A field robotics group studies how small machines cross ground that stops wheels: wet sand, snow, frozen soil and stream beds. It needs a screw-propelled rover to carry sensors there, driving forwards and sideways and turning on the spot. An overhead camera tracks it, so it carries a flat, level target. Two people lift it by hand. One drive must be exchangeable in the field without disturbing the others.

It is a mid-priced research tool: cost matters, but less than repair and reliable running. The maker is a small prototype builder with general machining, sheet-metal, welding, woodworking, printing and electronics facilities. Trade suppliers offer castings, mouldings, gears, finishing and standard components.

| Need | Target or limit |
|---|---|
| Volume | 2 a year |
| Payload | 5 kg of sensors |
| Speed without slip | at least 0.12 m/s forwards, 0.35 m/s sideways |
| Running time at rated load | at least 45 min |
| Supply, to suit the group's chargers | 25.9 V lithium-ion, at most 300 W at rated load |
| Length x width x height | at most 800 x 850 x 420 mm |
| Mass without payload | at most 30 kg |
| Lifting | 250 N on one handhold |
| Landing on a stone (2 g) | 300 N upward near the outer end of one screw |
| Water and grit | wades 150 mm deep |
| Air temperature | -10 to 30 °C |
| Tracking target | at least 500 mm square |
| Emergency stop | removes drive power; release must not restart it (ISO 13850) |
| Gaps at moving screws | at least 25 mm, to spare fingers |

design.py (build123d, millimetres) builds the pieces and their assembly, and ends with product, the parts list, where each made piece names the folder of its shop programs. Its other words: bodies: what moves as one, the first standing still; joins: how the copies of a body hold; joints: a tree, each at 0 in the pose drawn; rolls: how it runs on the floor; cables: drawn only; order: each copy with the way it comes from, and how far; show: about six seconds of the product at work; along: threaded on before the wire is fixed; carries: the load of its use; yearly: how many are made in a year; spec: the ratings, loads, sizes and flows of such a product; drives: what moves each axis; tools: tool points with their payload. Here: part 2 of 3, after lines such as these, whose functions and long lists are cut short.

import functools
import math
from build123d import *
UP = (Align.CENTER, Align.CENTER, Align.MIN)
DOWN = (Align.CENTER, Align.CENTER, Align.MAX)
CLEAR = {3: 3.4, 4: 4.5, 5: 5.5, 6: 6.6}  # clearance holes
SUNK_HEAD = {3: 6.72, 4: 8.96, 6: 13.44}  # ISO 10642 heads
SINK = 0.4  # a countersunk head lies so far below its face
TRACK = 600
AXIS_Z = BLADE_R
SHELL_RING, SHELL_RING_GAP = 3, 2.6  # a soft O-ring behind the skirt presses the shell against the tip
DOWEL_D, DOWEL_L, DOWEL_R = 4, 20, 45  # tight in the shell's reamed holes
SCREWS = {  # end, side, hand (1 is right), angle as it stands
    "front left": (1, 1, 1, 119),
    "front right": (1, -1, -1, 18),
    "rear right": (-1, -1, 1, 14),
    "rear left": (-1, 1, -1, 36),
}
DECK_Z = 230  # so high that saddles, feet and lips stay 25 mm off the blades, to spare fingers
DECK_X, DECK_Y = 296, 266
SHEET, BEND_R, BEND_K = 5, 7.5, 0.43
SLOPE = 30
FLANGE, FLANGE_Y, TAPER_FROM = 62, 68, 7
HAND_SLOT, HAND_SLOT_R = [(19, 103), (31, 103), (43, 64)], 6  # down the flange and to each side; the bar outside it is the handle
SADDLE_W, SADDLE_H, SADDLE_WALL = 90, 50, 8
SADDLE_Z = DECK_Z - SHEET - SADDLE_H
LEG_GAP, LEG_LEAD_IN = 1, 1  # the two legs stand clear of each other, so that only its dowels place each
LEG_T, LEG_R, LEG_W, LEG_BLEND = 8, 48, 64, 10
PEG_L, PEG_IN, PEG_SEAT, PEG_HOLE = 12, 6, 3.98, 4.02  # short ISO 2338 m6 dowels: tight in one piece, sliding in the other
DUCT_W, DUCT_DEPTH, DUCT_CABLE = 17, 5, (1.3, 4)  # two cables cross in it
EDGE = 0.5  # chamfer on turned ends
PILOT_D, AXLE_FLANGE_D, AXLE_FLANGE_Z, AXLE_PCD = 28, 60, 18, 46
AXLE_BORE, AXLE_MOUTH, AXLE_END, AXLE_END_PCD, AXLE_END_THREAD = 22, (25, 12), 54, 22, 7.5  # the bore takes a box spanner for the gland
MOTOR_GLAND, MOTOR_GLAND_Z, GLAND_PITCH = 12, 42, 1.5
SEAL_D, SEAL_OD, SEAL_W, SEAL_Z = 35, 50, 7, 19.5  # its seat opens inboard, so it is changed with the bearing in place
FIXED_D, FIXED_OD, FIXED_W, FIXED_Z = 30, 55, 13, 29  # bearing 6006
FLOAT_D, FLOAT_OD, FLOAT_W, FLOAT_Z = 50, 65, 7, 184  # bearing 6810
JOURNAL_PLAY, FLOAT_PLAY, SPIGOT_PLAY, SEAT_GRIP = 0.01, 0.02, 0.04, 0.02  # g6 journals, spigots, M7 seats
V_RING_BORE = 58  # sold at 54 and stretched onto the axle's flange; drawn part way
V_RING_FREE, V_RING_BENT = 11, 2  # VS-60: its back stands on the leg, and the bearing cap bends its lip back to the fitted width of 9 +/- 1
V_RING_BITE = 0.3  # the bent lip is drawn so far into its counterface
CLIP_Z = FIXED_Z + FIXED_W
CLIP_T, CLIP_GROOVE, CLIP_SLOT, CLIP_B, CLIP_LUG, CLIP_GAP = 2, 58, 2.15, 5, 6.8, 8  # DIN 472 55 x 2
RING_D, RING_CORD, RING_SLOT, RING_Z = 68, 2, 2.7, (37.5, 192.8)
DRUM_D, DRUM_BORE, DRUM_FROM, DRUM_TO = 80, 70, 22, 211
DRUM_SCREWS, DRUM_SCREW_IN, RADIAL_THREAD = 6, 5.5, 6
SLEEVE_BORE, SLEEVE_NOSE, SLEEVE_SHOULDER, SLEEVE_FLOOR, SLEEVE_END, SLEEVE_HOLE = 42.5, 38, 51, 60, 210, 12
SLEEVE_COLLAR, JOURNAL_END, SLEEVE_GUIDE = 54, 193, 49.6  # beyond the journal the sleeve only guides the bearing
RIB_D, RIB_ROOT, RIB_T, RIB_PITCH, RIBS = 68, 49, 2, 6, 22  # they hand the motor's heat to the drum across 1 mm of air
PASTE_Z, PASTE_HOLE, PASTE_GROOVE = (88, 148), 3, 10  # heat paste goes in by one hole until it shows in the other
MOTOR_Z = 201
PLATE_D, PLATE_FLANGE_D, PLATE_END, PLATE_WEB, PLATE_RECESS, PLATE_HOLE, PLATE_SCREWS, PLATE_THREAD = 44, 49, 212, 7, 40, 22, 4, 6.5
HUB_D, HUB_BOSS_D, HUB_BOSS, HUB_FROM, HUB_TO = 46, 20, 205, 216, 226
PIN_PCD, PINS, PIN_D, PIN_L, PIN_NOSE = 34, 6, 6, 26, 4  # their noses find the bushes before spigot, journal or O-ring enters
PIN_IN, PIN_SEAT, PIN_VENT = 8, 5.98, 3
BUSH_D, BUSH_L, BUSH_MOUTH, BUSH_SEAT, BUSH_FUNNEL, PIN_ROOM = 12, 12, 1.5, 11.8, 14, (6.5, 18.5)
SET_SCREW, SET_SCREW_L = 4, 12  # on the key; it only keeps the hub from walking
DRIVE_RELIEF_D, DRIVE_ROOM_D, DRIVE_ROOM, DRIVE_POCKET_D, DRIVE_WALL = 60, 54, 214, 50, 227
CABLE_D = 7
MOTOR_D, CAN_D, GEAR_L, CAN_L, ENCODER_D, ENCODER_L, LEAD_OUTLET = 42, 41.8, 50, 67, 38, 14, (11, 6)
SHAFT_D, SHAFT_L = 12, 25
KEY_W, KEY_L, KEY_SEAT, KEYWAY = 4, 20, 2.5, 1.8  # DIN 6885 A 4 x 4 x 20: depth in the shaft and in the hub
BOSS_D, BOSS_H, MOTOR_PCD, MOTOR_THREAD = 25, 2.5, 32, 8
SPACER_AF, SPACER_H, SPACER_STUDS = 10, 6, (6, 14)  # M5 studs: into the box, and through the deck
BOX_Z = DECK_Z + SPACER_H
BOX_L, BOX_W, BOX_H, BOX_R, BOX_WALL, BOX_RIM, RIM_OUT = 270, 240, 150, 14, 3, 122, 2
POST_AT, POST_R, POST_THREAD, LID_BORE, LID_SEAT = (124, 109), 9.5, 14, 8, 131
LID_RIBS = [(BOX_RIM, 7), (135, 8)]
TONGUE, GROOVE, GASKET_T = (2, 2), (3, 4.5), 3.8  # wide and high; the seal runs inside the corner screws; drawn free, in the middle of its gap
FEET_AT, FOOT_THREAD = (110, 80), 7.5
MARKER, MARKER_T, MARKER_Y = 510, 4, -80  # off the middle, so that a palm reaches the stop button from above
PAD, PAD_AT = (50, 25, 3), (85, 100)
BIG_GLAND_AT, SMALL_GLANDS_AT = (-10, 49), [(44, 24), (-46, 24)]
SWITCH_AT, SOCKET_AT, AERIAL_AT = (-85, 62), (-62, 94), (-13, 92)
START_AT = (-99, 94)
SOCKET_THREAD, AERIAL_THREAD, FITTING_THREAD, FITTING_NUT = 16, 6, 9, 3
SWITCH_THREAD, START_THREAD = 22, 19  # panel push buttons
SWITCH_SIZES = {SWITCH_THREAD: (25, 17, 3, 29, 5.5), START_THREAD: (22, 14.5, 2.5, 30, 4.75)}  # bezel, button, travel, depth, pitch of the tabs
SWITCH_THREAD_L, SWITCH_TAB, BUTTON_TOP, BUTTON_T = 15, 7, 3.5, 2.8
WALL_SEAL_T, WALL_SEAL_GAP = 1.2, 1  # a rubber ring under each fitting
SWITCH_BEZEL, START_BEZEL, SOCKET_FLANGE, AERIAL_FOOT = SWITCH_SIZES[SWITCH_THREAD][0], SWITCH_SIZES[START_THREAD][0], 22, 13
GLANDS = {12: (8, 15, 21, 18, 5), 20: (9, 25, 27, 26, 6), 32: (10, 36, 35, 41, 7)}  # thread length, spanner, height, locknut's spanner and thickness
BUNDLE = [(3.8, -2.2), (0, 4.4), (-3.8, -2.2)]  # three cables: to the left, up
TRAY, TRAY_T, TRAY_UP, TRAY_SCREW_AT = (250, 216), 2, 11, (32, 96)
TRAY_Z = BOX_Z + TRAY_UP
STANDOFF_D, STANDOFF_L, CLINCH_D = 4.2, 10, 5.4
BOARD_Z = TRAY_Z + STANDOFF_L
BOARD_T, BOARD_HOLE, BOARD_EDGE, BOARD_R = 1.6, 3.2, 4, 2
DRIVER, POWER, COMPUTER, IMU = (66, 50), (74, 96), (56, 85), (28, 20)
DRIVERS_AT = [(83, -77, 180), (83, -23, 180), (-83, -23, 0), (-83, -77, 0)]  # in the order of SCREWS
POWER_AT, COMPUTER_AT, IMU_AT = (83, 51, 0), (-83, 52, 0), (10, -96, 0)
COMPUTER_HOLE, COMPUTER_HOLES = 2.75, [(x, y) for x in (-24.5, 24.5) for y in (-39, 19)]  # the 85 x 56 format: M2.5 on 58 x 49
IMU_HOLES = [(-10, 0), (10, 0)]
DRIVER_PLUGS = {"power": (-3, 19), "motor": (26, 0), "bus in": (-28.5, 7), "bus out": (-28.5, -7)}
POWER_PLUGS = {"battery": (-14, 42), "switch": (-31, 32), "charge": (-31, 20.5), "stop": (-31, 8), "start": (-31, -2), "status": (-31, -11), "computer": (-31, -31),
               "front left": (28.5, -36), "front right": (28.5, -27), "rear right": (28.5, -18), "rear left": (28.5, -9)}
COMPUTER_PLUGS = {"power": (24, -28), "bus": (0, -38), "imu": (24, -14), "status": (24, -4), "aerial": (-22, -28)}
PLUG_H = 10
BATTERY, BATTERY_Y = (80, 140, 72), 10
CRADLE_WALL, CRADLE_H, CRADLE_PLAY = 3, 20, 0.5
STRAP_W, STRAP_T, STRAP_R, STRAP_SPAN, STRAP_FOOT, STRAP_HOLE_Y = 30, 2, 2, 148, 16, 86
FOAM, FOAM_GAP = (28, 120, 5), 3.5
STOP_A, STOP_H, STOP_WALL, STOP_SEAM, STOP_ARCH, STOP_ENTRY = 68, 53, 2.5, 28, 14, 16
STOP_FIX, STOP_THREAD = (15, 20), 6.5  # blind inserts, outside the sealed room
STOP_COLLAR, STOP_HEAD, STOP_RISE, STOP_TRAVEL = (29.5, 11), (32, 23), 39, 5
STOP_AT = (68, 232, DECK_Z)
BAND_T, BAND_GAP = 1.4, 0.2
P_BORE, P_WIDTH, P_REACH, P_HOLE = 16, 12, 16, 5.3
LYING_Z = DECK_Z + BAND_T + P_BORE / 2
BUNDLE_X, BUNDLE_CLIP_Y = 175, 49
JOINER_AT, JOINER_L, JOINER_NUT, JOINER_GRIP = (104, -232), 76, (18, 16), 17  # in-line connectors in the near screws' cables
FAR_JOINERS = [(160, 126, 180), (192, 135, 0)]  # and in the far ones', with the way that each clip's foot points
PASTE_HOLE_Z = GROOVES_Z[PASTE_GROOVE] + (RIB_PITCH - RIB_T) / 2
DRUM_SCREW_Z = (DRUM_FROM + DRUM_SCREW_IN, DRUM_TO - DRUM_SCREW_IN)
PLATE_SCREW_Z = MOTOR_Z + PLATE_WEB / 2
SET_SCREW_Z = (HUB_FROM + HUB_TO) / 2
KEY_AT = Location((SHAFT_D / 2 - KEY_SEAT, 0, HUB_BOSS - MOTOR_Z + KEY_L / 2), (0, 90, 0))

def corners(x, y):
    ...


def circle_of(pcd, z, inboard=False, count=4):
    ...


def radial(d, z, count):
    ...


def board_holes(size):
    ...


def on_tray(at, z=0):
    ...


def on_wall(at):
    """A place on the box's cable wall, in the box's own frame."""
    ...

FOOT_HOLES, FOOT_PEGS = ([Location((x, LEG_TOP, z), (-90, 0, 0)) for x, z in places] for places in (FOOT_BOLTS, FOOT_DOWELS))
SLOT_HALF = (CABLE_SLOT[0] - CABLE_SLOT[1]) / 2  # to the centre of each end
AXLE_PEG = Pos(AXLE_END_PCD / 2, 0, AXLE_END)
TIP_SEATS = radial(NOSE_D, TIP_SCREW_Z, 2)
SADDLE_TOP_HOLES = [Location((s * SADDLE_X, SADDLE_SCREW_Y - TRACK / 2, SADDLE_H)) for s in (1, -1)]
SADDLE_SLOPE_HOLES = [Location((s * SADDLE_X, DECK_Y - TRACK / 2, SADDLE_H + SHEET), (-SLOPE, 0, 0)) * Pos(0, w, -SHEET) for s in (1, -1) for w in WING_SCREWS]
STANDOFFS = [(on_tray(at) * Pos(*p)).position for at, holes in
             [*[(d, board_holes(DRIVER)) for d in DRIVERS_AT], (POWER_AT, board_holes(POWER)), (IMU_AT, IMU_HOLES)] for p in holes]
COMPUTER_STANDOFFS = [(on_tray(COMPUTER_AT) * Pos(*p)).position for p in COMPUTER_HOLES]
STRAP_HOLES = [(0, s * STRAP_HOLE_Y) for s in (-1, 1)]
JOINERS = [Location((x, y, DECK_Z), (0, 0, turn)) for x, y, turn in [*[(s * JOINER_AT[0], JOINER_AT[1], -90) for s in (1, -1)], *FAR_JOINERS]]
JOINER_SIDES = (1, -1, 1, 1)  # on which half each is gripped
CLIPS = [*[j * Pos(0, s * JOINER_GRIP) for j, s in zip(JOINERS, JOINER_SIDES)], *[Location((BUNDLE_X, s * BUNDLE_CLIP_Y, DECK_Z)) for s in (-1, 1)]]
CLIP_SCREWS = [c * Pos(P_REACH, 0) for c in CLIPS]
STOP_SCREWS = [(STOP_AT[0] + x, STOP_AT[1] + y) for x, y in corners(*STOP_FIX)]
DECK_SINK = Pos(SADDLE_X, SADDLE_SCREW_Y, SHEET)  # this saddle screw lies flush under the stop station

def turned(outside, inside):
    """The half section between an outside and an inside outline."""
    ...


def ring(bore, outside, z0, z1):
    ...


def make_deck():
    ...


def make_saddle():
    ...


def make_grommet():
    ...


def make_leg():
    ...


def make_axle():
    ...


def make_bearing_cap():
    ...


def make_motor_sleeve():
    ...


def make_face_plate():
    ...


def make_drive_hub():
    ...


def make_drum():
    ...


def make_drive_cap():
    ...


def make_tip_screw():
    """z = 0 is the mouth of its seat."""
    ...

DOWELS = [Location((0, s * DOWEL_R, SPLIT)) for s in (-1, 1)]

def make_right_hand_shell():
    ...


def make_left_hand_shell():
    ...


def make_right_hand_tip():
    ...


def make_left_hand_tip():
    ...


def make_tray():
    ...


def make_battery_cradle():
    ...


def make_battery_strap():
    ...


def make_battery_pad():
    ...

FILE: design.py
def bare_board(size, holes, d=BOARD_HOLE):
    with BuildPart() as board:
        with BuildSketch():
            RectangleRounded(*size, BOARD_R)
            with Locations(*holes):
                Circle(d / 2, mode=Mode.SUBTRACT)
        extrude(amount=BOARD_T)
    return board.part


def make_driver_board():
    return bare_board(DRIVER, board_holes(DRIVER))


def make_power_board():
    return bare_board(POWER, board_holes(POWER))


def marker_blank():
    with BuildSketch() as blank:
        RectangleRounded(MARKER, MARKER, 2)
    return blank.sketch


def make_marker():
    with BuildPart() as marker:
        extrude(marker_blank(), MARKER_T)
    return marker.part


# ---- Bought: standard parts
def hexagon(across, z, height):
    with BuildPart() as prism:
        with BuildSketch(Plane.XY.offset(z)):
            RegularPolygon(across / 2, 6, major_radius=False)
        extrude(amount=height)
    return prism.part


def socket_screw(d, length, head, key):
    """head: its outline above the shank; key: across flats and depth of the socket."""
    top = head[-1][1]
    with BuildPart() as screw:
        revolve(turned([(0.78 * d, -length), (d, 0.11 * d - length), *head], [(0, -length), (0, top)]), Axis.Z)
        add(hexagon(key[0], top - key[1], key[1]), mode=Mode.SUBTRACT)
    return screw.part


def make_cap_screw(d, length):
    head, key = {4: (7, 3), 6: (10, 5)}[d]
    return socket_screw(d, length, [(d, 0), (head, 0), (head, 0.9 * d), (head - 0.2 * d, d)], (key, 0.55 * d))


def make_button_screw(d, length):
    head, high, key = {2.5: (4.7, 1.4, 1.5), 3: (5.7, 1.65, 2), 4: (7.6, 2.2, 2.5), 5: (9.5, 2.75, 3)}[d]
    dome = [(head, 0), (head, 0.15 * high), (0.88 * head, 0.48 * high), (0.68 * head, 0.8 * high), (0.44 * head, high)]
    return socket_screw(d, length, [(d, 0), *dome], (key, 0.6 * high))


def make_sunk_screw(d, length):
    return socket_screw(d, length, [(d, (d - SUNK_HEAD[d]) / 2), (SUNK_HEAD[d], 0)], ({3: 2, 4: 2.5, 6: 4}[d], 0.4 * d))


def make_set_screw():
    return socket_screw(SET_SCREW, SET_SCREW_L, [(SET_SCREW, 0)], (2, 2.5))


def make_lock_nut():
    d, across, hexagon_h, high = 5, 8, 4.7, 6.2
    with BuildPart() as nut:
        add(hexagon(across, 0, hexagon_h))
        Cylinder(0.47 * across, high, align=UP)
        Hole(d / 2)
    return nut.part


def make_dowel(length):
    with BuildPart() as pin:
        Cylinder(DOWEL_D / 2, length, align=UP)
        chamfer(pin.edges().filter_by(GeomType.CIRCLE), 0.4)
    return pin.part


def make_coupling_pin():
    with BuildPart() as pin:
        revolve(turned([(PIN_D - 2 * EDGE, 0), (PIN_D, EDGE), (PIN_D, PIN_L - PIN_NOSE), (PIN_D - PIN_NOSE, PIN_L)], [(0, 0), (0, PIN_L)]), Axis.Z)
    return pin.part


def make_coupling_bush():
    with BuildPart() as bush:
        revolve(turned([(BUSH_D, 0), (BUSH_D, BUSH_L - EDGE), (BUSH_D - 2 * EDGE, BUSH_L)], [(PIN_D + 2 * BUSH_MOUTH, 0), (PIN_D, BUSH_MOUTH), (PIN_D, BUSH_L)]), Axis.Z)
    return bush.part


def make_key():
    with BuildPart() as key:
        with BuildSketch():
            SlotOverall(KEY_L, KEY_W)
        extrude(amount=KEY_W)
    return key.part


def make_box_spacer():
    with BuildPart() as spacer:
        add(hexagon(SPACER_AF, 0, SPACER_H))
        Cylinder(2.5, SPACER_H + SPACER_STUDS[0], align=UP)
        Cylinder(2.5, SPACER_STUDS[1], align=DOWN)
        chamfer(spacer.edges().group_by(Axis.Z)[0] + spacer.edges().group_by(Axis.Z)[-1], EDGE)
    return spacer.part


def plain_sleeve(bore, outside, length):
    with BuildPart() as sleeve:
        revolve(ring(bore, outside, 0, length), Axis.Z)
    return sleeve.part


def make_clinch_nut():
    with BuildPart() as nut:
        revolve(turned([(CLINCH_D, -0.9), (CLINCH_D, 0), (7.9, 0), (7.9, 2)], [(4, -0.9), (4, 2)]), Axis.Z)
    return nut.part


def make_inner_ring(bore, outside, width, corner):
    land = bore + 0.34 * (outside - bore)
    with BuildPart() as race:
        revolve(turned([(land, 0), (land, width)], [(bore + 2 * corner, 0), (bore, corner), (bore, width - corner), (bore + 2 * corner, width)]), Axis.Z)
    return race.part


def make_outer_ring(bore, outside, width):
    """With its balls and the two seals, which lie below the faces."""
    lip, land = bore + 0.34 * (outside - bore) + 0.1, bore + 0.68 * (outside - bore)
    with BuildPart() as race:
        revolve(turned([(outside - 0.6, 0), (outside, 0.3), (outside, width - 0.3), (outside - 0.6, width)],
                       [(land, 0), (land, 0.4), (lip, 0.4), (lip, width - 0.4), (land, width - 0.4), (land, width)]), Axis.Z)
    return race.part


def make_circlip():
    outer = CLIP_GROOVE / 2
    with BuildPart() as clip:
        with BuildSketch():
            Circle(outer + CLIP_B)
            with Locations((0, -0.2 * CLIP_B)):
                Circle(outer - 0.8 * CLIP_B, mode=Mode.SUBTRACT)
            with Locations((0, -outer)):
                Rectangle(CLIP_GAP + 11, 2 * CLIP_LUG)
            Circle(outer, mode=Mode.INTERSECT)
            Rectangle(CLIP_GAP, 2 * outer, align=(Align.CENTER, Align.MAX), mode=Mode.SUBTRACT)
            with Locations(*[(s * (CLIP_GAP / 2 + 2.7), CLIP_LUG - outer - 2.5) for s in (-1, 1)]):
                Circle(1.25, mode=Mode.SUBTRACT)
        extrude(amount=CLIP_T)
    return clip.part


def make_lip_seal():
    """DIN 3760 A. It is fitted with its open side, at +z, toward the water."""
    h, w = SEAL_OD - SEAL_D, SEAL_W
    case = [(0.93, 0), (1, 0.1), (1, 0.9), (0.93, 1), (0.76, 1), (0.72, 0.95), (0.72, 0.28)]
    lips = [(0.3, 0.28), (0.25, 0.42), (0.4, 0.62), (0.36, 0.88), (0.23, 0.95), (0, 0.72), (0.16, 0.28), (0.22, 0)]
    with BuildPart() as seal:
        revolve(turned([(SEAL_D + a * h, b * w) for a, b in case] + [(SEAL_D + 2 * a * w, b * w) for a, b in lips], []), Axis.Z)
    return seal.part


def make_v_ring():
    """As fitted, with its lip bent back."""
    d, w = AXLE_FLANGE_D, V_RING_FREE - V_RING_BENT + V_RING_BITE
    with BuildPart() as seal:
        revolve(turned([(d + 10, 0), (d + 10, 5.5), (d + 3, 6.5), (d + 12.5, w - 1), (d + 12, w)], [(V_RING_BORE, 0), (V_RING_BORE, 6), (d, 7.4), (d + 10.5, w)]), Axis.Z)
    return seal.part


def make_o_ring(bore, cord):
    with BuildPart() as seal:
        Torus((bore + cord) / 2, cord / 2)
    return seal.part


def make_heat_paste():
    """As it has set between can and sleeve, and in the two holes."""
    with BuildPart() as paste:
        revolve(ring(CAN_D, SLEEVE_BORE, *PASTE_Z), Axis.Z)
        with Locations(*radial(CAN_D, PASTE_HOLE_Z, 2)):
            Cylinder(PASTE_HOLE / 2, (RIB_ROOT - CAN_D) / 2, align=UP)
    return paste.part


# ---- Bought: units
def make_gearbox():
    with BuildPart() as gearbox:
        Cylinder(MOTOR_D / 2, GEAR_L, align=DOWN)
        chamfer(gearbox.edges().filter_by(GeomType.CIRCLE), 0.4)
        Cylinder(BOSS_D / 2, BOSS_H, align=UP)
        with Locations(*circle_of(MOTOR_PCD, 0)):
            Cylinder(2, MOTOR_THREAD, align=DOWN, mode=Mode.SUBTRACT)
        Cylinder(SHAFT_D / 2 + 0.1, 2 * MOTOR_THREAD, mode=Mode.SUBTRACT)
    return gearbox.part


def make_motor():
    with BuildPart() as motor:
        with Locations((0, 0, -GEAR_L)):
            Cylinder(CAN_D / 2, CAN_L, align=DOWN)
        fillet(motor.edges().group_by(Axis.Z)[0], 1.2)
        with Locations((0, 0, -GEAR_L - CAN_L)):
            Cylinder(ENCODER_D / 2, ENCODER_L, align=DOWN)
        with Locations((0, 0, -GEAR_L - CAN_L - ENCODER_L)):  # the lead is moulded in
            Cylinder(LEAD_OUTLET[0] / 2, LEAD_OUTLET[1], align=DOWN)
            Cylinder(CABLE_D / 2, LEAD_OUTLET[1], align=DOWN, mode=Mode.SUBTRACT)
    return motor.part


def make_motor_shaft():
    with BuildPart() as shaft:
        with Locations((0, 0, -MOTOR_THREAD)):
            Cylinder(SHAFT_D / 2 - JOURNAL_PLAY, SHAFT_L + MOTOR_THREAD, align=UP)
        chamfer(shaft.edges().group_by(Axis.Z)[-1], 0.4)
        with Locations(KEY_AT):
            add(make_key(), mode=Mode.SUBTRACT)
    return shaft.part


def box_outline(grow):
    with BuildSketch() as outline:
        RectangleRounded(BOX_L + 2 * grow, BOX_W + 2 * grow, BOX_R + grow)
    return outline.sketch


def box_room(grow=0):
    """The sealed room, which leaves the four corner posts out."""
    x, y = BOX_L / 2 - BOX_WALL + grow, BOX_W / 2 - BOX_WALL + grow
    with BuildSketch() as room:
        Rectangle(2 * x, 2 * y)
        with Locations(*corners(POST_AT[0] + POST_R, POST_AT[1] + POST_R)):
            RectangleRounded(4 * POST_R - 2 * grow, 4 * POST_R - 2 * grow, POST_R - grow, mode=Mode.SUBTRACT)
        fillet([v for v in room.vertices() if math.isclose(abs(v.X), x) or math.isclose(abs(v.Y), y)], 2 + grow)
    return room.sketch


def seal_line(width):
    """A band along the middle of the rim."""
    middle = (BOX_WALL + RIM_OUT) / 2
    with BuildSketch() as band:
        add(box_room(middle + width / 2))
        add(box_room(middle - width / 2), mode=Mode.SUBTRACT)
    return band.sketch


def make_box():
    with BuildPart() as box:
        extrude(box_outline(0), BOX_RIM)
        fillet(box.edges().group_by(Axis.Z)[0], 2)
        extrude(Pos(0, 0, BOX_RIM) * box_outline(RIM_OUT), -7)
        extrude(Pos(0, 0, BOX_WALL) * box_room(), BOX_RIM, mode=Mode.SUBTRACT)
        extrude(Pos(0, 0, BOX_RIM) * seal_line(TONGUE[0]), TONGUE[1])
        with Locations(*[(x, y, BOX_RIM) for x, y in corners(*POST_AT)]):
            Cylinder(2, POST_THREAD, align=DOWN, mode=Mode.SUBTRACT)
        with Locations(*[(x, y, TRAY_UP) for x, y in corners(*TRAY_SCREW_AT)]):
            Cylinder(5, TRAY_UP - BOX_WALL, align=DOWN)
            Cylinder(2, TRAY_UP - BOX_WALL, align=DOWN, mode=Mode.SUBTRACT)
        with Locations(*corners(*FEET_AT)):  # blind inserts, outside the sealed room
            Cylinder(6, TRAY_UP - EDGE, align=UP)
            Cylinder(2.5, FOOT_THREAD, align=UP, mode=Mode.SUBTRACT)
        for d, places in ((32.2, [BIG_GLAND_AT]), (20.2, SMALL_GLANDS_AT), (SWITCH_THREAD + 0.2, [SWITCH_AT]), (START_THREAD + 0.2, [START_AT]),
                          (SOCKET_THREAD + 0.2, [SOCKET_AT]), (AERIAL_THREAD + 0.4, [AERIAL_AT])):
            with Locations(*map(on_wall, places)):
                Cylinder(d / 2, BOX_WALL, align=DOWN, mode=Mode.SUBTRACT)
    return box.part


def make_lid():
    with BuildPart() as lid:
        extrude(Pos(0, 0, BOX_H) * box_outline(0), BOX_RIM - BOX_H)
        fillet(lid.edges().group_by(Axis.Z)[-1], 3)
        for z, high in LID_RIBS:
            extrude(Pos(0, 0, z) * box_outline(RIM_OUT), high)
        extrude(Pos(0, 0, BOX_H - BOX_WALL) * box_room(), -BOX_H, mode=Mode.SUBTRACT)
        extrude(Pos(0, 0, BOX_RIM) * seal_line(GROOVE[0]), GROOVE[1], mode=Mode.SUBTRACT)
        with Locations(*[(x, y, BOX_H) for x, y in corners(*POST_AT)]):
            CounterBoreHole(CLEAR[4] / 2, LID_BORE / 2, BOX_H - LID_SEAT)
    return lid.part


def make_lid_gasket():
    with BuildPart() as gasket:
        extrude(seal_line(GROOVE[0]), GASKET_T)
    return gasket.part


def make_gland(d, cables):
    """Body, insert and dome nut, tightened."""
    thread, across, high = GLANDS[d][:3]
    with BuildPart() as gland:
        revolve(turned([(d - 1.4, 1 - thread), (d, 1.7 - thread), (d, WALL_SEAL_GAP), (d + 1, WALL_SEAL_GAP), (d + 1, 0.3 * high), (0.96 * across, 0.3 * high), (0.96 * across, high)],
                       [(0, 1 - thread), (0, high)]), Axis.Z)
        fillet(gland.edges().group_by(Axis.Z)[-1], 0.16 * across)
        add([hexagon(across, WALL_SEAL_GAP, 0.2 * high), hexagon(across, 0.3 * high, 0.36 * high)])
        Cylinder(0.33 * d, thread, align=DOWN, mode=Mode.SUBTRACT)
        with Locations(*cables):
            Hole(CABLE_D / 2)
    return gland.part


def panel_nut(d, across, thickness):
    with BuildPart() as nut:
        add(hexagon(across, -BOX_WALL - thickness, thickness))
        Hole(d / 2)
    return nut.part


def make_push_switch(d):
    bezel, button, travel, depth, pitch = SWITCH_SIZES[d]
    top, block = BUTTON_TOP - 0.3, d - 2
    with BuildPart() as switch:
        revolve(turned([(block, -depth), (block, -SWITCH_THREAD_L), (d, -SWITCH_THREAD_L), (d, WALL_SEAL_GAP), (bezel, WALL_SEAL_GAP), (bezel, top - 0.8), (bezel - 1.6, top)],
                       [(0, -depth), (0, top)]), Axis.Z)
        with Locations((0, 0, BUTTON_TOP + 0.1)):
            Cylinder(button / 2 + 0.1, BUTTON_T + travel + 0.2, align=DOWN, mode=Mode.SUBTRACT)
        with Locations(*[(k * pitch, 0, -depth) for k in (-1, 0, 1)]):
            Box(0.5, 2.8, SWITCH_TAB, align=DOWN)
    return switch.part


def make_switch_button(d):
    with BuildPart() as button:
        with Locations((0, 0, BUTTON_TOP)):
            Cylinder(SWITCH_SIZES[d][1] / 2, BUTTON_T, align=DOWN)
        fillet(button.edges().group_by(Axis.Z)[-1], 0.25)
    return button.part


def make_charge_socket():
    with BuildPart() as socket:
        revolve(turned([(13, -14), (13, -FITTING_THREAD), (SOCKET_THREAD, -FITTING_THREAD), (SOCKET_THREAD, WALL_SEAL_GAP),
                        (SOCKET_FLANGE, WALL_SEAL_GAP), (SOCKET_FLANGE, 3), (19, 3), (19, 14), (17, 15)], [(0, -14), (0, 15)]), Axis.Z)
        with Locations((-3, 0, -14), (3, 0, -14)):
            Cylinder(1, 4, align=DOWN)
    return socket.part


def make_aerial():
    with BuildPart() as aerial:
        revolve(turned([(AERIAL_THREAD, -FITTING_THREAD), (AERIAL_THREAD, WALL_SEAL_GAP), (AERIAL_FOOT, WALL_SEAL_GAP), (AERIAL_FOOT, 14), (8, 48)],
                       [(0, -FITTING_THREAD), (0, 48)]), Axis.Z)
        fillet(aerial.edges().group_by(Axis.Z)[-1], 3)
    return aerial.part


def stop_shell():
    with BuildPart() as shell:
        with BuildSketch():
            RectangleRounded(STOP_A, STOP_A, 5)
        extrude(amount=STOP_H)
        fillet(shell.edges().group_by(Axis.Z)[-1], 4)
        with BuildSketch(Plane.XY.offset(STOP_WALL)):
            RectangleRounded(STOP_A - 2 * STOP_WALL, STOP_A - 2 * STOP_WALL, 2.5)
        extrude(amount=STOP_H - 2 * STOP_WALL, mode=Mode.SUBTRACT)
    return shell.part


def below_stop_seam():
    """The seam between base and lid arches up on each side."""
    half = STOP_A / 2 - 6
    with BuildPart() as below:
        Box(STOP_A, STOP_A, STOP_SEAM, align=UP)
        with BuildSketch(Plane.XZ, Plane.YZ):
            with BuildLine():
                ThreePointArc((-half, STOP_SEAM), (0, STOP_SEAM + STOP_ARCH), (half, STOP_SEAM))
                Line((half, STOP_SEAM), (-half, STOP_SEAM))
            make_face()
        extrude(amount=STOP_A, both=True)
    return below.part


STOP_GLAND = Location((STOP_A / 2, 0, STOP_ENTRY), (0, 90, 0)) * Rot(0, 0, 90)


def make_stop_base():
    with BuildPart() as base:
        add(stop_shell())
        add(below_stop_seam(), mode=Mode.INTERSECT)
        with Locations(STOP_GLAND):  # tapped M20 x 1.5
            Box(26, 28, 7, align=DOWN)
            Cylinder(10, 7, align=DOWN, mode=Mode.SUBTRACT)
        with Locations(*corners(*STOP_FIX)):
            Cylinder(4.5, STOP_THREAD + STOP_WALL, align=UP)
            Cylinder(2, STOP_THREAD, align=UP, mode=Mode.SUBTRACT)
    return base.part


def make_stop_lid():
    with BuildPart() as lid:
        add(stop_shell())
        add(below_stop_seam(), mode=Mode.SUBTRACT)
        with Locations((0, 0, STOP_H)):
            Hole(11.1)
            with GridLocations(STOP_A - 15, STOP_A - 15, 2, 2):  # sunk lid screws
                Cylinder(3, 1.5, align=DOWN, mode=Mode.SUBTRACT)
    return lid.part


def make_stop_collar():
    d, top, under = STOP_COLLAR[0], STOP_H + STOP_COLLAR[1], STOP_H - STOP_WALL
    with BuildPart() as collar:
        revolve(turned([(d, under - 7), (d, under), (22, under), (22, STOP_H), (d, STOP_H), (d, top - 1), (d - 2, top)],
                       [(0, under - 7), (0, top - STOP_TRAVEL - 4), (d - 4, top - STOP_TRAVEL - 4), (d - 4, top)]), Axis.Z)
        with Locations((0, 0, under - 7)):  # the normally closed contact block
            Box(20, 10, 34, align=DOWN)
    return collar.part


def make_stop_head():
    top = STOP_H + STOP_RISE
    with BuildPart() as head:
        with Locations((0, 0, top)):
            Cylinder(STOP_HEAD[0] / 2, STOP_HEAD[1], align=DOWN)
            fillet(head.edges().group_by(Axis.Z)[-1], 5)
            Cylinder(STOP_COLLAR[0] / 2 - 2.15, STOP_RISE - STOP_COLLAR[1] + 4, align=DOWN)
    return head.part


def make_cable_connector():
    """Plug and socket, mated, each with its cable gland."""
    nut, end = JOINER_NUT[1] / 2, JOINER_L / 2
    half = [(JOINER_NUT[0], nut - 1), (P_BORE, nut), (P_BORE, end - 13), (13, end - 13), (13, end - 12), (15, end - 12), (15, end - 4), (10, end)]
    with BuildPart() as connector:
        revolve(turned([(d, -z) for d, z in half[::-1]] + half, [(0, -end), (0, end)]), Axis.Z)
    return connector.part


def make_p_clip():
    r, b, end = (P_BORE + BAND_T) / 2, 1 + BAND_T / 2, P_REACH + P_WIDTH / 2
    centre, upper = r + BAND_T / 2, 1.5 * BAND_T + BAND_GAP
    fall = math.degrees(math.asin((centre - upper - b) / (r + b)))
    heel = (r + b) * math.cos(math.radians(fall))
    with BuildPart() as band:
        with BuildLine(Plane.XZ) as path:
            Line((end, BAND_T / 2), (0, BAND_T / 2))
            CenterArc((0, centre), r, -90, -270 - fall)
            CenterArc((heel, upper + b), b, 180 - fall, 90 + fall)
            Line((heel, upper), (end, upper))
        with BuildSketch(Plane((end, 0, BAND_T / 2), (0, 1, 0), (-1, 0, 0))):
            Rectangle(P_WIDTH, BAND_T)
        sweep(path=path.line)
        with Locations((P_REACH, 0)):
            Cylinder(P_HOLE / 2, 10, mode=Mode.SUBTRACT)
        fillet(band.edges().filter_by(Axis.Z).group_by(Axis.X)[-1], 0.4 * P_WIDTH)
    return band.part


def make_battery():
    with BuildPart() as pack:
        Box(*BATTERY, align=UP)
        fillet(pack.edges(), 4)
    return pack.part


def make_computer():
    with BuildPart() as computer:
        add(bare_board(COMPUTER, COMPUTER_HOLES, COMPUTER_HOLE))
        for (x, y), size in [((-2, -12), (22, 22, 9)), ((-18, 33), (16, 19, 13.5)), ((1, 34), (13, 17, 15.5)), ((19, 34), (13, 17, 15.5)),  # heat sink, network, USB
                             *[(p, (6, 6, PLUG_H)) for p in COMPUTER_PLUGS.values()]]:
            with Locations((x, y, BOARD_T)):
                Box(*size, align=UP)
    return computer.part


def make_inertial_unit():
    with BuildPart() as unit:
        add(bare_board(IMU, IMU_HOLES))
        with Locations((0, 0, BOARD_T)):
            Box(8, 5, PLUG_H / 2, align=UP)
            with Locations((0, 6.5)):
                Box(5, 4, 1.2, align=UP)
    return unit.part


def make_marker_pad():
    with BuildPart() as pad:
        Box(*PAD, align=UP)
    return pad.part


# ---- Places in the rover
MODULES = [Location(Plane((end * LEG_GAP / 2, side * TRACK / 2, AXIS_Z), (0, end, 0), (end, 0, 0))) for end, side, _, _ in SCREWS.values()]
ROTORS = [m * Rot(0, 0, angle) for m, (_, _, _, angle) in zip(MODULES, SCREWS.values())]
SADDLES = [Rot(0, 0, a) * Pos(0, TRACK / 2, SADDLE_Z) for a in (0, 180)]
IN_BOX = Pos(0, 0, BOX_Z)
ON_TRAY = Pos(0, BATTERY_Y, TRAY_Z + TRAY_T + CRADLE_WALL)
CLIP_TOP = 2 * BAND_T + BAND_GAP
UNDER_DECK = Location((0, 0, -SHEET), (180, 0, 0))
SADDLE_SCREW_PLACES = [s * p * Pos(0, 0, SHEET) for s in SADDLES for p in SADDLE_TOP_HOLES][1:]  # the first is the sunk one
HANDLE = Location((DECK_X, 0, DECK_Z), (0, SLOPE, 0)) * Pos((HAND_SLOT[-1][0] + FLANGE) / 2, 0, -SHEET)
MOTOR_GLAND_AT = Location((0, 0, MOTOR_GLAND_Z), (180, 0, 0))
WING_SCREW_PLACES = [s * p * Pos(0, 0, SHEET) for s in SADDLES for p in SADDLE_SLOPE_HOLES]


# ---- Cable ways
def lead(d, way, finish="black rubber", largest=100):
    """A cable along its ends and corners. A corner's fourth number is its radius; the others take the room that is left."""
    points = [Vector(*tuple(p)[:3]) for p in way]
    heads = [(b - a).normalized() for a, b in zip(points, points[1:])]
    lengths = [(b - a).length for a, b in zip(points, points[1:])]
    slopes = [0] + [math.tan(math.radians(u.get_angle(v)) / 2) for u, v in zip(heads, heads[1:])] + [0]
    through = [(points[0], heads[0])]
    for k in range(1, len(way) - 1):
        widest = min(largest, lengths[k - 1] / (slopes[k - 1] + slopes[k]), lengths[k] / (slopes[k] + slopes[k + 1]))
        radius, u, v = (*way[k], widest)[3], heads[k - 1], heads[k]
        middle = points[k] + (v - u).normalized() * radius * (math.hypot(1, slopes[k]) - 1)
        through += [(points[k] - u * radius * slopes[k], u), (middle, (u + v).normalized()), (points[k] + v * radius * slopes[k], v)]
    through += [(points[-1], heads[-1])]
    kept = [a for a, b in zip(through, through[1:]) if (a[0] - b[0]).length > 0.5] + through[-1:]
    return {"d": d, "finish": finish, "through": [["frame", rounded(p), rounded(u)] for p, u in kept]}


def rounded(vector):
    return [round(v, 3) for v in vector]


def plug(at, place):
    return (on_tray(at, BOARD_Z + BOARD_T) * Pos(*place, PLUG_H)).position


def over(point, z):
    return Vector(point.X, point.Y, z)


def behind_wall(at, depth, aside=(0, 0)):
    return (IN_BOX * on_wall(at) * Pos(*aside, -depth)).position


def hop(a, b, z):
    return [a, over(a, z), over(b, z), b]


def wire(d, way, finish="grey plastic"):
    return lead(d, way, finish, largest=5 * d)


def pair(d, way, aside=None):
    """A red and a black wire side by side."""
    aside = Vector(aside or (way[2] - way[1]).cross(Vector(0, 0, 1)).normalized() * (d + 0.4))
    return [wire(d, [p + aside * s / 2 for p in way], finish) for s, finish in ((1, "red plastic"), (-1, "black plastic"))]

def in_bundle(k):
    """The way of one of the three cables that leave by the large gland and run round the box's front."""
    left, up = BUNDLE[k]
    x, z = BIG_GLAND_AT[0], BOX_Z + BIG_GLAND_AT[1]
    return [(x + left, -186 + left, z + up, 30 - left), (70, -186 + left, z + up - 8), (BUNDLE_X - left, -150 + left, LYING_Z + up),
            (BUNDLE_X - left, BUNDLE_CLIP_Y + P_WIDTH + 3, LYING_Z + up)]


def down_the_leg(k):
    """From the bend at the duct's foot, through gland and axle to the motor."""
    end, side = list(SCREWS.values())[k][:2]
    x, y = end * LEG_GAP / 2, side * TRACK / 2
    bend = (x - end * DUCT_CABLE[0], y + end * DUCT_CABLE[1], AXIS_Z, 3 * CABLE_D + 0.5)
    return [bend, (x + end * (MOTOR_GLAND_Z - GLANDS[MOTOR_GLAND][2] + 1), y, AXIS_Z, bend[3]), (x + end * (MOTOR_Z - GEAR_L - CAN_L - ENCODER_L), y, AXIS_Z)]


def far_motor_cables(k, strand, joiner, loop, radius):
    """From the driver to the in-line connector, and from there to the motor."""
    socket, gland, leg = plug(DRIVERS_AT[k], DRIVER_PLUGS["motor"]), behind_wall(BIG_GLAND_AT, 38, BUNDLE[strand]), down_the_leg(k)
    x, y = FAR_JOINERS[joiner][:2]
    return [lead(CABLE_D, [*hop(socket, gland, 334), *in_bundle(strand), (x, y - JOINER_L / 2 - 9, LYING_Z), (x, y - JOINER_L / 2, LYING_Z)]),
            lead(CABLE_D, [(x, y + JOINER_L / 2, LYING_Z), *loop, (*leg[0][:2], loop[-1][2], radius), *leg])]


def near_motor_cables(k, gland_at, reach, arch):
    end, socket, gland = list(SCREWS.values())[k][0], plug(DRIVERS_AT[k], DRIVER_PLUGS["motor"]), behind_wall(gland_at, 32)
    (x, y), z, leg = JOINER_AT, DECK_Z + CABLE_D / 2 + 1, down_the_leg(k)
    loop = [(gland.X, -176, gland.Z, 26), (end * 125, -178, z), (end * reach, -180, z), (end * reach, y, LYING_Z), (end * (x + JOINER_L / 2), y, LYING_Z)]
    drop = [(end * (x - JOINER_L / 2), y, LYING_Z), (end * 46, y, LYING_Z), (leg[0][0], y - 8, arch), (*leg[0][:2], arch)]
    return [lead(CABLE_D, [*hop(socket, gland, 305), *loop]), lead(CABLE_D, drop + leg)]


def stop_cable():
    socket, gland = plug(POWER_AT, POWER_PLUGS["stop"]), behind_wall(BIG_GLAND_AT, 31, BUNDLE[1])
    entry = STOP_AT[1], STOP_AT[2] + STOP_ENTRY
    return lead(CABLE_D, [socket, (*over(socket, 362), 22), (*over(gland, 362), 22), (*gland, 22), *in_bundle(1), (BUNDLE_X, *entry, 35), (STOP_AT[0] + 10, *entry)])


def wiring():
    power, computer = ({name: plug(at, p) for name, p in plugs.items()} for at, plugs in ((POWER_AT, POWER_PLUGS), (COMPUTER_AT, COMPUTER_PLUGS)))
    drivers = [{name: plug(at, p) for name, p in DRIVER_PLUGS.items()} for at in DRIVERS_AT]
    pack = (ON_TRAY * Pos(24, 63, BATTERY[2])).position
    lifted = hop(pack, power["battery"], 344)
    wires = pair(3.5, [*lifted[:2], over(power["switch"], 344) + (-9, 13, 0), *lifted[2:]], (4, -4, 0))
    for name, driver, z in zip(SCREWS, drivers, (290, 320, 342, 348)):
        wires += pair(2.4, hop(power[name], driver["power"], z))
    wires += pair(1.8, hop(power["computer"], computer["power"], 335))
    switches = [(name, at, SWITCH_SIZES[d][3] + SWITCH_TAB, z, SWITCH_SIZES[d][4] / 2, SWITCH_SIZES[d][4])
                for name, at, d, z in (("switch", SWITCH_AT, SWITCH_THREAD, 371), ("start", START_AT, START_THREAD, 356))]
    for name, at, depth, z, aside, apart in (*switches, ("charge", SOCKET_AT, 18, 379, 0, 6)):
        turn = behind_wall(at, depth + 14, (aside, 0))
        wires += pair(1.8, [*hop(power[name], turn, z), behind_wall(at, depth, (aside, 0))], (apart, 0, 0))
    chain = [(computer["bus"], drivers[2]["bus in"], 286), (drivers[2]["bus out"], drivers[3]["bus in"], 286),
             (drivers[3]["bus out"], drivers[0]["bus in"], 374), (drivers[0]["bus out"], drivers[1]["bus in"], 286)]
    wires += [wire(3, hop(*link)) for link in (*chain, (power["status"], computer["status"], 338))]
    wires += [wire(3, hop(computer["imu"], plug(IMU_AT, (0, 0)) - (0, 0, PLUG_H / 2), 353))]
    aerial = behind_wall(AERIAL_AT, FITTING_THREAD)
    return wires + [wire(1.8, [*hop(computer["aerial"], aerial + (-30, 10, 0), 340)[:3], aerial + (0, 10, 0), aerial])]


# ---- Order of assembly
def copies(name, count, k=0):
    """The kth set of so many copies."""
    return [f"{name}-{k * count + n + 1}" for n in range(count)]


def put(names, way=(0, 0, 1), travel=40):
    return {"put": names, "from": rounded(way), "travel": travel}


def one_by_one(names, places, travel=25):
    return [put([name], place.z_axis.direction, travel) for name, place in zip(names, places)]


SHELLS = ["Right-hand shell-1", "Left-hand shell-1", "Right-hand shell-2", "Left-hand shell-2"]
TIPS = ["Right-hand tip-1", "Left-hand tip-1", "Right-hand tip-2", "Yellow tip-1"]
TURNING = {"Motor shaft": 1, "Shaft key": 1, "Drive hub": 1, "Set screw": 1, "Coupling bush": PINS, "Coupling pin": PINS, "Drive cap": 1, "Outboard bearing outer ring": 1,
           "Bearing cap": 1, "Lip seal": 1, "Inboard bearing outer ring": 1, "Circlip": 1, "O-ring": 2, "Drum": 1, "Drum screw": 2 * DRUM_SCREWS,
           "Shell ring": 1, "Shell dowel": 2, "Tip screw": 2}


def module_steps(k):
    """One screw, built on its axle from sub-assemblies."""
    def one(*names):
        return [f"{name}-{k + 1}" for name in names]

    def group(name, steps):
        return {"group": f"{name}-{k + 1}", "steps": steps}

    fixed, rotor, out = MODULES[k], ROTORS[k], MODULES[k].z_axis.direction
    rings, screws = copies("O-ring", 2, k), copies("Drum screw", 2 * DRUM_SCREWS, k)
    round_drum, round_tip = [rotor * p for p in radial(DRUM_D, 0, DRUM_SCREWS)], [rotor * p for p in TIP_SEATS]
    return [
        group("inboard end", [{"put": one("Bearing cap")}, put(one("Lip seal"), -out), put(rings[:1], out)]),
        group("hub", [{"put": one("Drive hub")}, put(copies("Coupling pin", PINS, k), out)]),
        group("motor", [{"put": one("Gearbox", "Motor with encoder", "Motor shaft")}, put(one("Shaft key"), rotor.x_axis.direction, 20), put(one("Face plate"), out),
                        put(copies("Motor screw", 4, k), out), put(one("@hub"), out), put(one("Set screw"), rotor.x_axis.direction, 25)]),
        group("outboard end", [{"put": one("Drive cap")}, put(copies("Coupling bush", PINS, k), -out, 70),
                               put(one("Outboard bearing outer ring", "Outboard bearing inner ring"), -out), put(rings[1:], -out)]),
        group("module", [
            {"put": one("Axle")}, put(one("Axle dowel"), out), put(one("Motor gland seal"), -out, 60), put(one("Motor gland"), -out, 60),
            put(one("V-ring"), out, 60), put(one("@inboard end"), out, 60),  # the lip goes on over a fitting sleeve, so the bearing follows it
            put(one("Inboard bearing outer ring", "Inboard bearing inner ring"), out), put(one("Circlip"), out),
            put(one("Motor sleeve"), out), put(copies("Sleeve screw", 4, k), out, 180), put(one("@motor"), out, 160),
            *one_by_one(copies("Face plate screw", PLATE_SCREWS, k), [fixed * p for p in radial(FLOAT_D, 0, PLATE_SCREWS)]),
            {"put": one("Heat paste"), "in_place": "poured"},
            put(one("Drum"), out, 240), *one_by_one(screws[:DRUM_SCREWS], round_drum),
            put(one("@outboard end"), out, 70), *one_by_one(screws[DRUM_SCREWS:], round_drum),
            put(one("Shell ring"), out, 250), put([SHELLS[k]], out, 260), put(copies("Shell dowel", 2, k), out), put([TIPS[k]], out, 90),
            *one_by_one(copies("Tip screw", 2, k), round_tip, 60),  # with the tip pushed onto its stop
            put(one("Leg"), -out), put(copies("Axle screw", 4, k), -out), put(copies("Leg dowel", len(FOOT_PEGS), k))])]


def rover_steps():
    down, outside, inside = (0, 0, -1), (0, -1, 0), (0, 1, 0)
    tray = [{"put": ["Tray-1"]}, put(copies("Standoff", len(STANDOFFS)) + copies("Computer standoff", 4), down), put(copies("Clinch nut", 2), down),
            put([*copies("Driver board", 4), "Power board-1", "Computer-1", "Inertial unit-1"]), put(copies("Board screw", len(STANDOFFS)) + copies("Computer screw", 4))]
    strap = [{"put": ["Battery strap-1"]}, put(["Battery pad-1"], down, 90)]
    box = [{"put": ["Box-1"]}, put(copies("Box spacer", 4), down),
           put(["Large gland seal-1", *copies("Small gland seal", 2), "Switch seal-1", "Start seal-1", "Socket seal-1", "Aerial seal-1"], outside),
           put(["Large gland-1", *copies("Small gland", 2)], outside), put(["Large gland nut-1", *copies("Small gland nut", 2)], inside, 15),
           put(["@tray"], travel=130), put(copies("Tray screw", 4), travel=130),
           put(["Main switch-1", "Main switch button-1"], outside, 50), put(["Main switch nut-1"], inside),
           put(["Start switch-1", "Start button-1"], outside, 50), put(["Start switch nut-1"], inside),
           put(["Charge socket-1", "Aerial-1"], outside), put(["Charge socket nut-1", "Aerial nut-1"], inside, 20),
           put(["Battery cradle-1"], travel=130), put(["Battery-1"], travel=130), put(["@strap"], travel=130), put(copies("Strap screw", 2), travel=130)]
    steps = [step for k in range(len(SCREWS)) for step in module_steps(k)]
    steps += [{"group": "tray", "steps": tray}, {"group": "strap", "steps": strap}, {"group": "box", "steps": box},
              {"put": ["Deck-1"]}, put(copies("Saddle", 2), down, 70), put([*copies("Saddle screw", 3), "Sunk saddle screw-1"]),
              *one_by_one(copies("Wing screw", 8), WING_SCREW_PLACES)]
    steps += [put(["Stop base-1"]), put(["Small gland seal-3"], (1, 0, 0)), put(["Stop gland-1"], (1, 0, 0)), put(copies("Stop screw", 4), down, 70),
              put(["Stop lid-1", "Stop collar-1", "Stop head-1"], travel=60), put(copies("Cable clip", len(CLIPS))),
              *[put([name], -side * j.y_axis.direction, 30) for name, j, side in zip(copies("Cable connector", len(JOINERS)), JOINERS, JOINER_SIDES)],
              put(copies("Clip screw", len(CLIPS))), put(copies("Clip nut", len(CLIPS)), down, 70)]
    # Each module rises clear of its neighbour, while its connector passes its own half of the saddle's slot; then it moves inboard, and up onto its two dowels
    for k, (end, *_) in enumerate(SCREWS.values()):
        path = [[0, 0, PEG_IN - PEG_L - 1], [end * SLOT_HALF, 0, 0], [0, 0, -160]]
        steps += [{"put": [f"@module-{k + 1}"], "path": path}, put(copies("Leg bolt", len(FOOT_HOLES), k), travel=70)]
    return steps + [put(copies("Grommet", 2), travel=70), put(["@box"]), put(copies("Box nut", 4), down),
                    put(["Lid-1", "Lid gasket-1"]), put(copies("Lid screw", 4), travel=50), put(copies("Marker pad", 4)), put(["Marker-1"])]


if __name__ == "__main__":
    leg, axle, sleeve, face_plate, hub, drum = make_leg(), make_axle(), make_motor_sleeve(), make_face_plate(), make_drive_hub(), make_drum()
    bearing_cap, drive_cap, saddle, driver = make_bearing_cap(), make_drive_cap(), make_saddle(), make_driver_board()
    right_shell, left_shell, right_tip, left_tip = make_right_hand_shell(), make_left_hand_shell(), make_right_hand_tip(), make_left_hand_tip()
    gearbox, motor, shaft = make_gearbox(), make_motor(), make_motor_shaft()
    fixed_inner, fixed_outer = make_inner_ring(FIXED_D, FIXED_OD, FIXED_W, 1), make_outer_ring(FIXED_D, FIXED_OD, FIXED_W)
    float_inner, float_outer = make_inner_ring(FLOAT_D, FLOAT_OD, FLOAT_W, 0.3), make_outer_ring(FLOAT_D, FLOAT_OD, FLOAT_W)
    v_ring, lip_seal, circlip, set_screw = make_v_ring(), make_lip_seal(), make_circlip(), make_set_screw()
    o_ring, shell_ring, dowel, peg = make_o_ring(RING_D, RING_CORD), make_o_ring(DRUM_D, SHELL_RING), make_dowel(DOWEL_L), make_dowel(PEG_L)
    key, coupling_pin, coupling_bush, paste = make_key(), make_coupling_pin(), make_coupling_bush(), make_heat_paste()
    motor_gland, motor_gland_seal = make_gland(MOTOR_GLAND, [(0, 0)]), plain_sleeve(MOTOR_GLAND, GLANDS[MOTOR_GLAND][1], WALL_SEAL_T)
    spacer, standoff, clinch_nut = make_box_spacer(), plain_sleeve(3, STANDOFF_D, STANDOFF_L), make_clinch_nut()
    small_gland, small_nut, gland_seal = make_gland(20, [(0, 0)]), panel_nut(20, *GLANDS[20][3:]), plain_sleeve(20, GLANDS[20][1], WALL_SEAL_T)
    small_standoff, tip_screw = plain_sleeve(2.5, STANDOFF_D, STANDOFF_L), make_tip_screw()
    marker_pad, grommet, clip, connector, nut_m5 = make_marker_pad(), make_grommet(), make_p_clip(), make_cable_connector(), make_lock_nut()
    cap_m4x12, cap_m4x20, cap_m6x16 = make_cap_screw(4, 12), make_cap_screw(4, 20), make_cap_screw(6, 16)
    sunk_m3x8, sunk_m6x16, computer_screw, button_m3x6 = make_sunk_screw(3, 8), make_sunk_screw(6, 16), make_button_screw(2.5, 6), make_button_screw(3, 6)
    button_m4x8, button_m4x10, button_m4x12, button_m4x14 = (make_button_screw(4, length) for length in (8, 10, 12, 14))
    button_m5x16 = make_button_screw(5, 16)

    assembly = Compound(children=[
        Pos(0, 0, DECK_Z - SHEET) * make_deck(),  # Deck-1
        *[s * saddle for s in SADDLES],  # Saddle
        *[p * button_m4x14 for p in SADDLE_SCREW_PLACES],  # Saddle screw
        Pos(0, 0, DECK_Z - SHEET - SINK) * DECK_SINK * make_sunk_screw(4, 14),  # Sunk saddle screw-1
        *[p * button_m4x14 for p in WING_SCREW_PLACES],  # Wing screw
        *[m * leg for m in MODULES],  # Leg
        *[m * p * Pos(0, 0, SADDLE_WALL) * cap_m6x16 for m in MODULES for p in FOOT_HOLES],  # Leg bolt
        *[m * p * Pos(0, 0, -PEG_IN) * peg for m in MODULES for p in FOOT_PEGS],  # Leg dowel
        *[s * grommet for s in SADDLES],  # Grommet
        *[m * axle for m in MODULES],  # Axle
        *[m * p * sunk_m6x16 for m in MODULES for p in circle_of(AXLE_PCD, SINK, inboard=True)],  # Axle screw
        *[m * Pos(0, 0, LEG_T) * v_ring for m in MODULES],  # V-ring
        *[m * MOTOR_GLAND_AT * motor_gland_seal for m in MODULES],  # Motor gland seal
        *[m * MOTOR_GLAND_AT * motor_gland for m in MODULES],  # Motor gland
        *[m * AXLE_PEG * Pos(0, 0, -PEG_IN) * peg for m in MODULES],  # Axle dowel
        *[m * Pos(0, 0, FIXED_Z) * fixed_inner for m in MODULES],  # Inboard bearing inner ring
        *[m * sleeve for m in MODULES],  # Motor sleeve
        *[m * p * cap_m4x12 for m in MODULES for p in circle_of(AXLE_END_PCD, SLEEVE_FLOOR)],  # Sleeve screw
        *[m * Pos(0, 0, FLOAT_Z) * float_inner for m in MODULES],  # Outboard bearing inner ring
        *[m * face_plate for m in MODULES],  # Face plate
        *[m * p * sunk_m3x8 for m in MODULES for p in radial(SLEEVE_GUIDE - 2 * SINK, PLATE_SCREW_Z, PLATE_SCREWS)],  # Face plate screw
        *[m * Pos(0, 0, MOTOR_Z) * gearbox for m in MODULES],  # Gearbox
        *[m * Pos(0, 0, MOTOR_Z) * motor for m in MODULES],  # Motor with encoder
        *[m * paste for m in MODULES],  # Heat paste
        *[m * p * cap_m4x12 for m in MODULES for p in circle_of(MOTOR_PCD, MOTOR_Z + PLATE_WEB)],  # Motor screw
        *[r * Pos(0, 0, MOTOR_Z) * shaft for r in ROTORS],  # Motor shaft
        *[r * Pos(0, 0, MOTOR_Z) * KEY_AT * key for r in ROTORS],  # Shaft key
        *[r * hub for r in ROTORS],  # Drive hub
        *[r * p * Pos(0, 0, SET_SCREW_L) * set_screw for r in ROTORS for p in radial(SHAFT_D + 2 * (KEY_W - KEY_SEAT), SET_SCREW_Z, 1)],  # Set screw
        *[r * p * coupling_bush for r in ROTORS for p in circle_of(PIN_PCD, DRIVE_WALL + BUSH_MOUTH, count=PINS)],  # Coupling bush
        *[r * p * coupling_pin for r in ROTORS for p in circle_of(PIN_PCD, HUB_TO - PIN_IN, count=PINS)],  # Coupling pin
        *[r * drive_cap for r in ROTORS],  # Drive cap
        *[r * Pos(0, 0, FLOAT_Z) * float_outer for r in ROTORS],  # Outboard bearing outer ring
        *[r * bearing_cap for r in ROTORS],  # Bearing cap
        *[r * Location((0, 0, SEAL_Z + SEAL_W), (180, 0, 0)) * lip_seal for r in ROTORS],  # Lip seal
        *[r * Pos(0, 0, FIXED_Z) * fixed_outer for r in ROTORS],  # Inboard bearing outer ring
        *[r * Pos(0, 0, CLIP_Z) * circlip for r in ROTORS],  # Circlip
        *[r * Pos(0, 0, z + RING_SLOT / 2) * o_ring for r in ROTORS for z in RING_Z],  # O-ring
        *[r * drum for r in ROTORS],  # Drum
        *[r * p * sunk_m3x8 for r in ROTORS for z in DRUM_SCREW_Z for p in radial(DRUM_D - 2 * SINK, z, DRUM_SCREWS)],  # Drum screw
        *[r * Pos(0, 0, DRUM_FROM + SHELL_RING_GAP / 2) * shell_ring for r in ROTORS],  # Shell ring
        *[r * right_shell for r in ROTORS[0::2]],  # Right-hand shell
        *[r * left_shell for r in ROTORS[1::2]],  # Left-hand shell
        *[r * right_tip for r in ROTORS[0::2]],  # Right-hand tip
        ROTORS[1] * left_tip,  # Left-hand tip-1
        ROTORS[3] * left_tip,  # Yellow tip-1
        *[r * p * Pos(0, 0, -DOWEL_L / 2) * dowel for r in ROTORS for p in DOWELS],  # Shell dowel
        *[r * p * tip_screw for r in ROTORS for p in TIP_SEATS],  # Tip screw
        *[Pos(x, y, DECK_Z) * spacer for x, y in corners(*FEET_AT)],  # Box spacer
        IN_BOX * make_box(),  # Box-1
        *[Pos(x, y, DECK_Z) * UNDER_DECK * nut_m5 for x, y in corners(*FEET_AT)],  # Box nut
        IN_BOX * on_wall(BIG_GLAND_AT) * plain_sleeve(32, GLANDS[32][1], WALL_SEAL_T),  # Large gland seal-1
        *[p * gland_seal for p in [*[IN_BOX * on_wall(at) for at in SMALL_GLANDS_AT], Pos(*STOP_AT) * STOP_GLAND]],  # Small gland seal
        IN_BOX * on_wall(SWITCH_AT) * plain_sleeve(SWITCH_THREAD, SWITCH_BEZEL, WALL_SEAL_T),  # Switch seal-1
        IN_BOX * on_wall(START_AT) * plain_sleeve(START_THREAD, START_BEZEL, WALL_SEAL_T),  # Start seal-1
        IN_BOX * on_wall(SOCKET_AT) * plain_sleeve(SOCKET_THREAD, SOCKET_FLANGE, WALL_SEAL_T),  # Socket seal-1
        IN_BOX * on_wall(AERIAL_AT) * plain_sleeve(AERIAL_THREAD, AERIAL_FOOT, WALL_SEAL_T),  # Aerial seal-1
        IN_BOX * on_wall(BIG_GLAND_AT) * make_gland(32, BUNDLE),  # Large gland-1
        IN_BOX * on_wall(BIG_GLAND_AT) * panel_nut(32, *GLANDS[32][3:]),  # Large gland nut-1
        *[IN_BOX * on_wall(p) * small_gland for p in SMALL_GLANDS_AT],  # Small gland
        *[IN_BOX * on_wall(p) * small_nut for p in SMALL_GLANDS_AT],  # Small gland nut
        IN_BOX * on_wall(SWITCH_AT) * make_push_switch(SWITCH_THREAD),  # Main switch-1
        IN_BOX * on_wall(SWITCH_AT) * make_switch_button(SWITCH_THREAD),  # Main switch button-1
        IN_BOX * on_wall(SWITCH_AT) * panel_nut(SWITCH_THREAD, SWITCH_BEZEL, FITTING_NUT),  # Main switch nut-1
        IN_BOX * on_wall(START_AT) * make_push_switch(START_THREAD),  # Start switch-1
        IN_BOX * on_wall(START_AT) * make_switch_button(START_THREAD),  # Start button-1
        IN_BOX * on_wall(START_AT) * panel_nut(START_THREAD, START_BEZEL, FITTING_NUT),  # Start switch nut-1
        IN_BOX * on_wall(SOCKET_AT) * make_charge_socket(),  # Charge socket-1
        IN_BOX * on_wall(SOCKET_AT) * panel_nut(SOCKET_THREAD, 19, FITTING_NUT),  # Charge socket nut-1
        IN_BOX * on_wall(AERIAL_AT) * make_aerial(),  # Aerial-1
        IN_BOX * on_wall(AERIAL_AT) * panel_nut(AERIAL_THREAD, 10, FITTING_NUT),  # Aerial nut-1
        Pos(0, 0, TRAY_Z) * make_tray(),  # Tray-1
        *[Pos(x, y, TRAY_Z + TRAY_T) * button_m4x8 for x, y in corners(*TRAY_SCREW_AT)],  # Tray screw
        *[Pos(p.X, p.Y, TRAY_Z) * standoff for p in STANDOFFS],  # Standoff
        *[Pos(p.X, p.Y, TRAY_Z) * small_standoff for p in COMPUTER_STANDOFFS],  # Computer standoff
        *[Location((x, y + BATTERY_Y, TRAY_Z), (180, 0, 0)) * clinch_nut for x, y in STRAP_HOLES],  # Clinch nut
        *[on_tray(at, BOARD_Z) * driver for at in DRIVERS_AT],  # Driver board
        on_tray(POWER_AT, BOARD_Z) * make_power_board(),  # Power board-1
        on_tray(COMPUTER_AT, BOARD_Z) * make_computer(),  # Computer-1
        on_tray(IMU_AT, BOARD_Z) * make_inertial_unit(),  # Inertial unit-1
        *[Pos(p.X, p.Y, BOARD_Z + BOARD_T) * button_m3x6 for p in STANDOFFS],  # Board screw
        *[Pos(p.X, p.Y, BOARD_Z + BOARD_T) * computer_screw for p in COMPUTER_STANDOFFS],  # Computer screw
        ON_TRAY * Pos(0, 0, -CRADLE_WALL) * make_battery_cradle(),  # Battery cradle-1
        ON_TRAY * make_battery(),  # Battery-1
        ON_TRAY * Pos(0, 0, BATTERY[2] + FOAM_GAP - FOAM[2]) * make_battery_pad(),  # Battery pad-1
        ON_TRAY * make_battery_strap(),  # Battery strap-1
        *[ON_TRAY * Pos(x, y, STRAP_T) * button_m4x12 for x, y in STRAP_HOLES],  # Strap screw
        IN_BOX * Pos(0, 0, BOX_RIM + (TONGUE[1] + GROOVE[1] - GASKET_T) / 2) * make_lid_gasket(),  # Lid gasket-1
        IN_BOX * make_lid(),  # Lid-1
        *[IN_BOX * Pos(x, y, LID_SEAT) * cap_m4x20 for x, y in corners(*POST_AT)],  # Lid screw
        *[IN_BOX * Pos(x, y, BOX_H) * marker_pad for x, y in corners(*PAD_AT)],  # Marker pad
        IN_BOX * Pos(0, MARKER_Y, BOX_H + PAD[2]) * make_marker(),  # Marker-1
        Pos(*STOP_AT) * make_stop_base(),  # Stop base-1
        Pos(*STOP_AT) * make_stop_lid(),  # Stop lid-1
        Pos(*STOP_AT) * make_stop_collar(),  # Stop collar-1
        Pos(*STOP_AT) * make_stop_head(),  # Stop head-1
        Pos(*STOP_AT) * STOP_GLAND * small_gland,  # Stop gland-1
        *[Pos(x, y, DECK_Z) * UNDER_DECK * button_m4x10 for x, y in STOP_SCREWS],  # Stop screw
        *[c * clip for c in CLIPS],  # Cable clip
        *[p * Pos(0, 0, CLIP_TOP) * button_m5x16 for p in CLIP_SCREWS],  # Clip screw
        *[p * UNDER_DECK * nut_m5 for p in CLIP_SCREWS],  # Clip nut
        *[j * Location((0, 0, LYING_Z - DECK_Z), (90, 0, 0)) * connector for j in JOINERS],  # Cable connector
    ])


# ---- The product
def made(folder, material, finish, **more):
    return {"folder": folder, "material": material, "finish": finish, **more}


def unit(name, material, finish, grams, **more):
    return {"bought": name, "material": material, "finish": finish, "grams": grams, **more}


def thread(d, pitch, place, length, male=False):
    return {"male": male, "d": d, "pitch": pitch, "from": rounded(place.position), "to": rounded((place * Pos(0, 0, -length)).position)}


def gland(d, cables, grams):
    name = f"cable gland M{d} x {GLAND_PITCH}, " + ({12: "without locknut, clamps 4 to 7 mm", 20: "cable 7 to 13 mm"}[d] if cables == 1 else f"slit insert for {cables} x {CABLE_D} mm") + ", nylon, IP68"
    return (unit(name, "PA6", LIGHT_GREY, grams, threads=[thread(d, GLAND_PITCH, Pos(), GLANDS[d][0] - 1, male=True)]),
            unit(f"gland locknut M{d} x {GLAND_PITCH}, nylon", "PA6", LIGHT_GREY, grams / 6, threads=[thread(d, GLAND_PITCH, Pos(0, 0, -BOX_WALL), GLANDS[d][4])]))


ALUMINIUM, ANODISED, BLACK_ANODISED, GREEN, LIGHT_GREY = "aluminium 6061-T6", "aluminium", "#26282a anodised", "#123f3a plastic", "#c4c6c8 plastic"
GEAR_MOTOR = "planetary gear motor 42 mm, 24 V 2.8 A, 100:1, 60 rpm, 5 N m, keyed 12 mm shaft, encoder, thermistor, 0.7 m lead"
FIXED_BEARING, FLOAT_BEARING = "ball bearing 6006-2RS, 30 x 55 x 13", "thin section ball bearing 6810-2RS, 50 x 65 x 7"
ENCLOSURE, STOP_STATION = "ABS enclosure 270 x 240 x 150, IP65, foamed-in gasket, brass inserts, drilled to order", "emergency stop station 68 x 68, 32 mm head, 1 NC, IP65"
SWITCH, START = "panel push button 22 mm, latching, flush, 5 A, IP65, black", "panel push button 19 mm, momentary, flush, 5 A, IP65, black"
SMALL_GLAND, LARGE_GLAND = gland(20, 1, 12), gland(32, len(BUNDLE), 30)
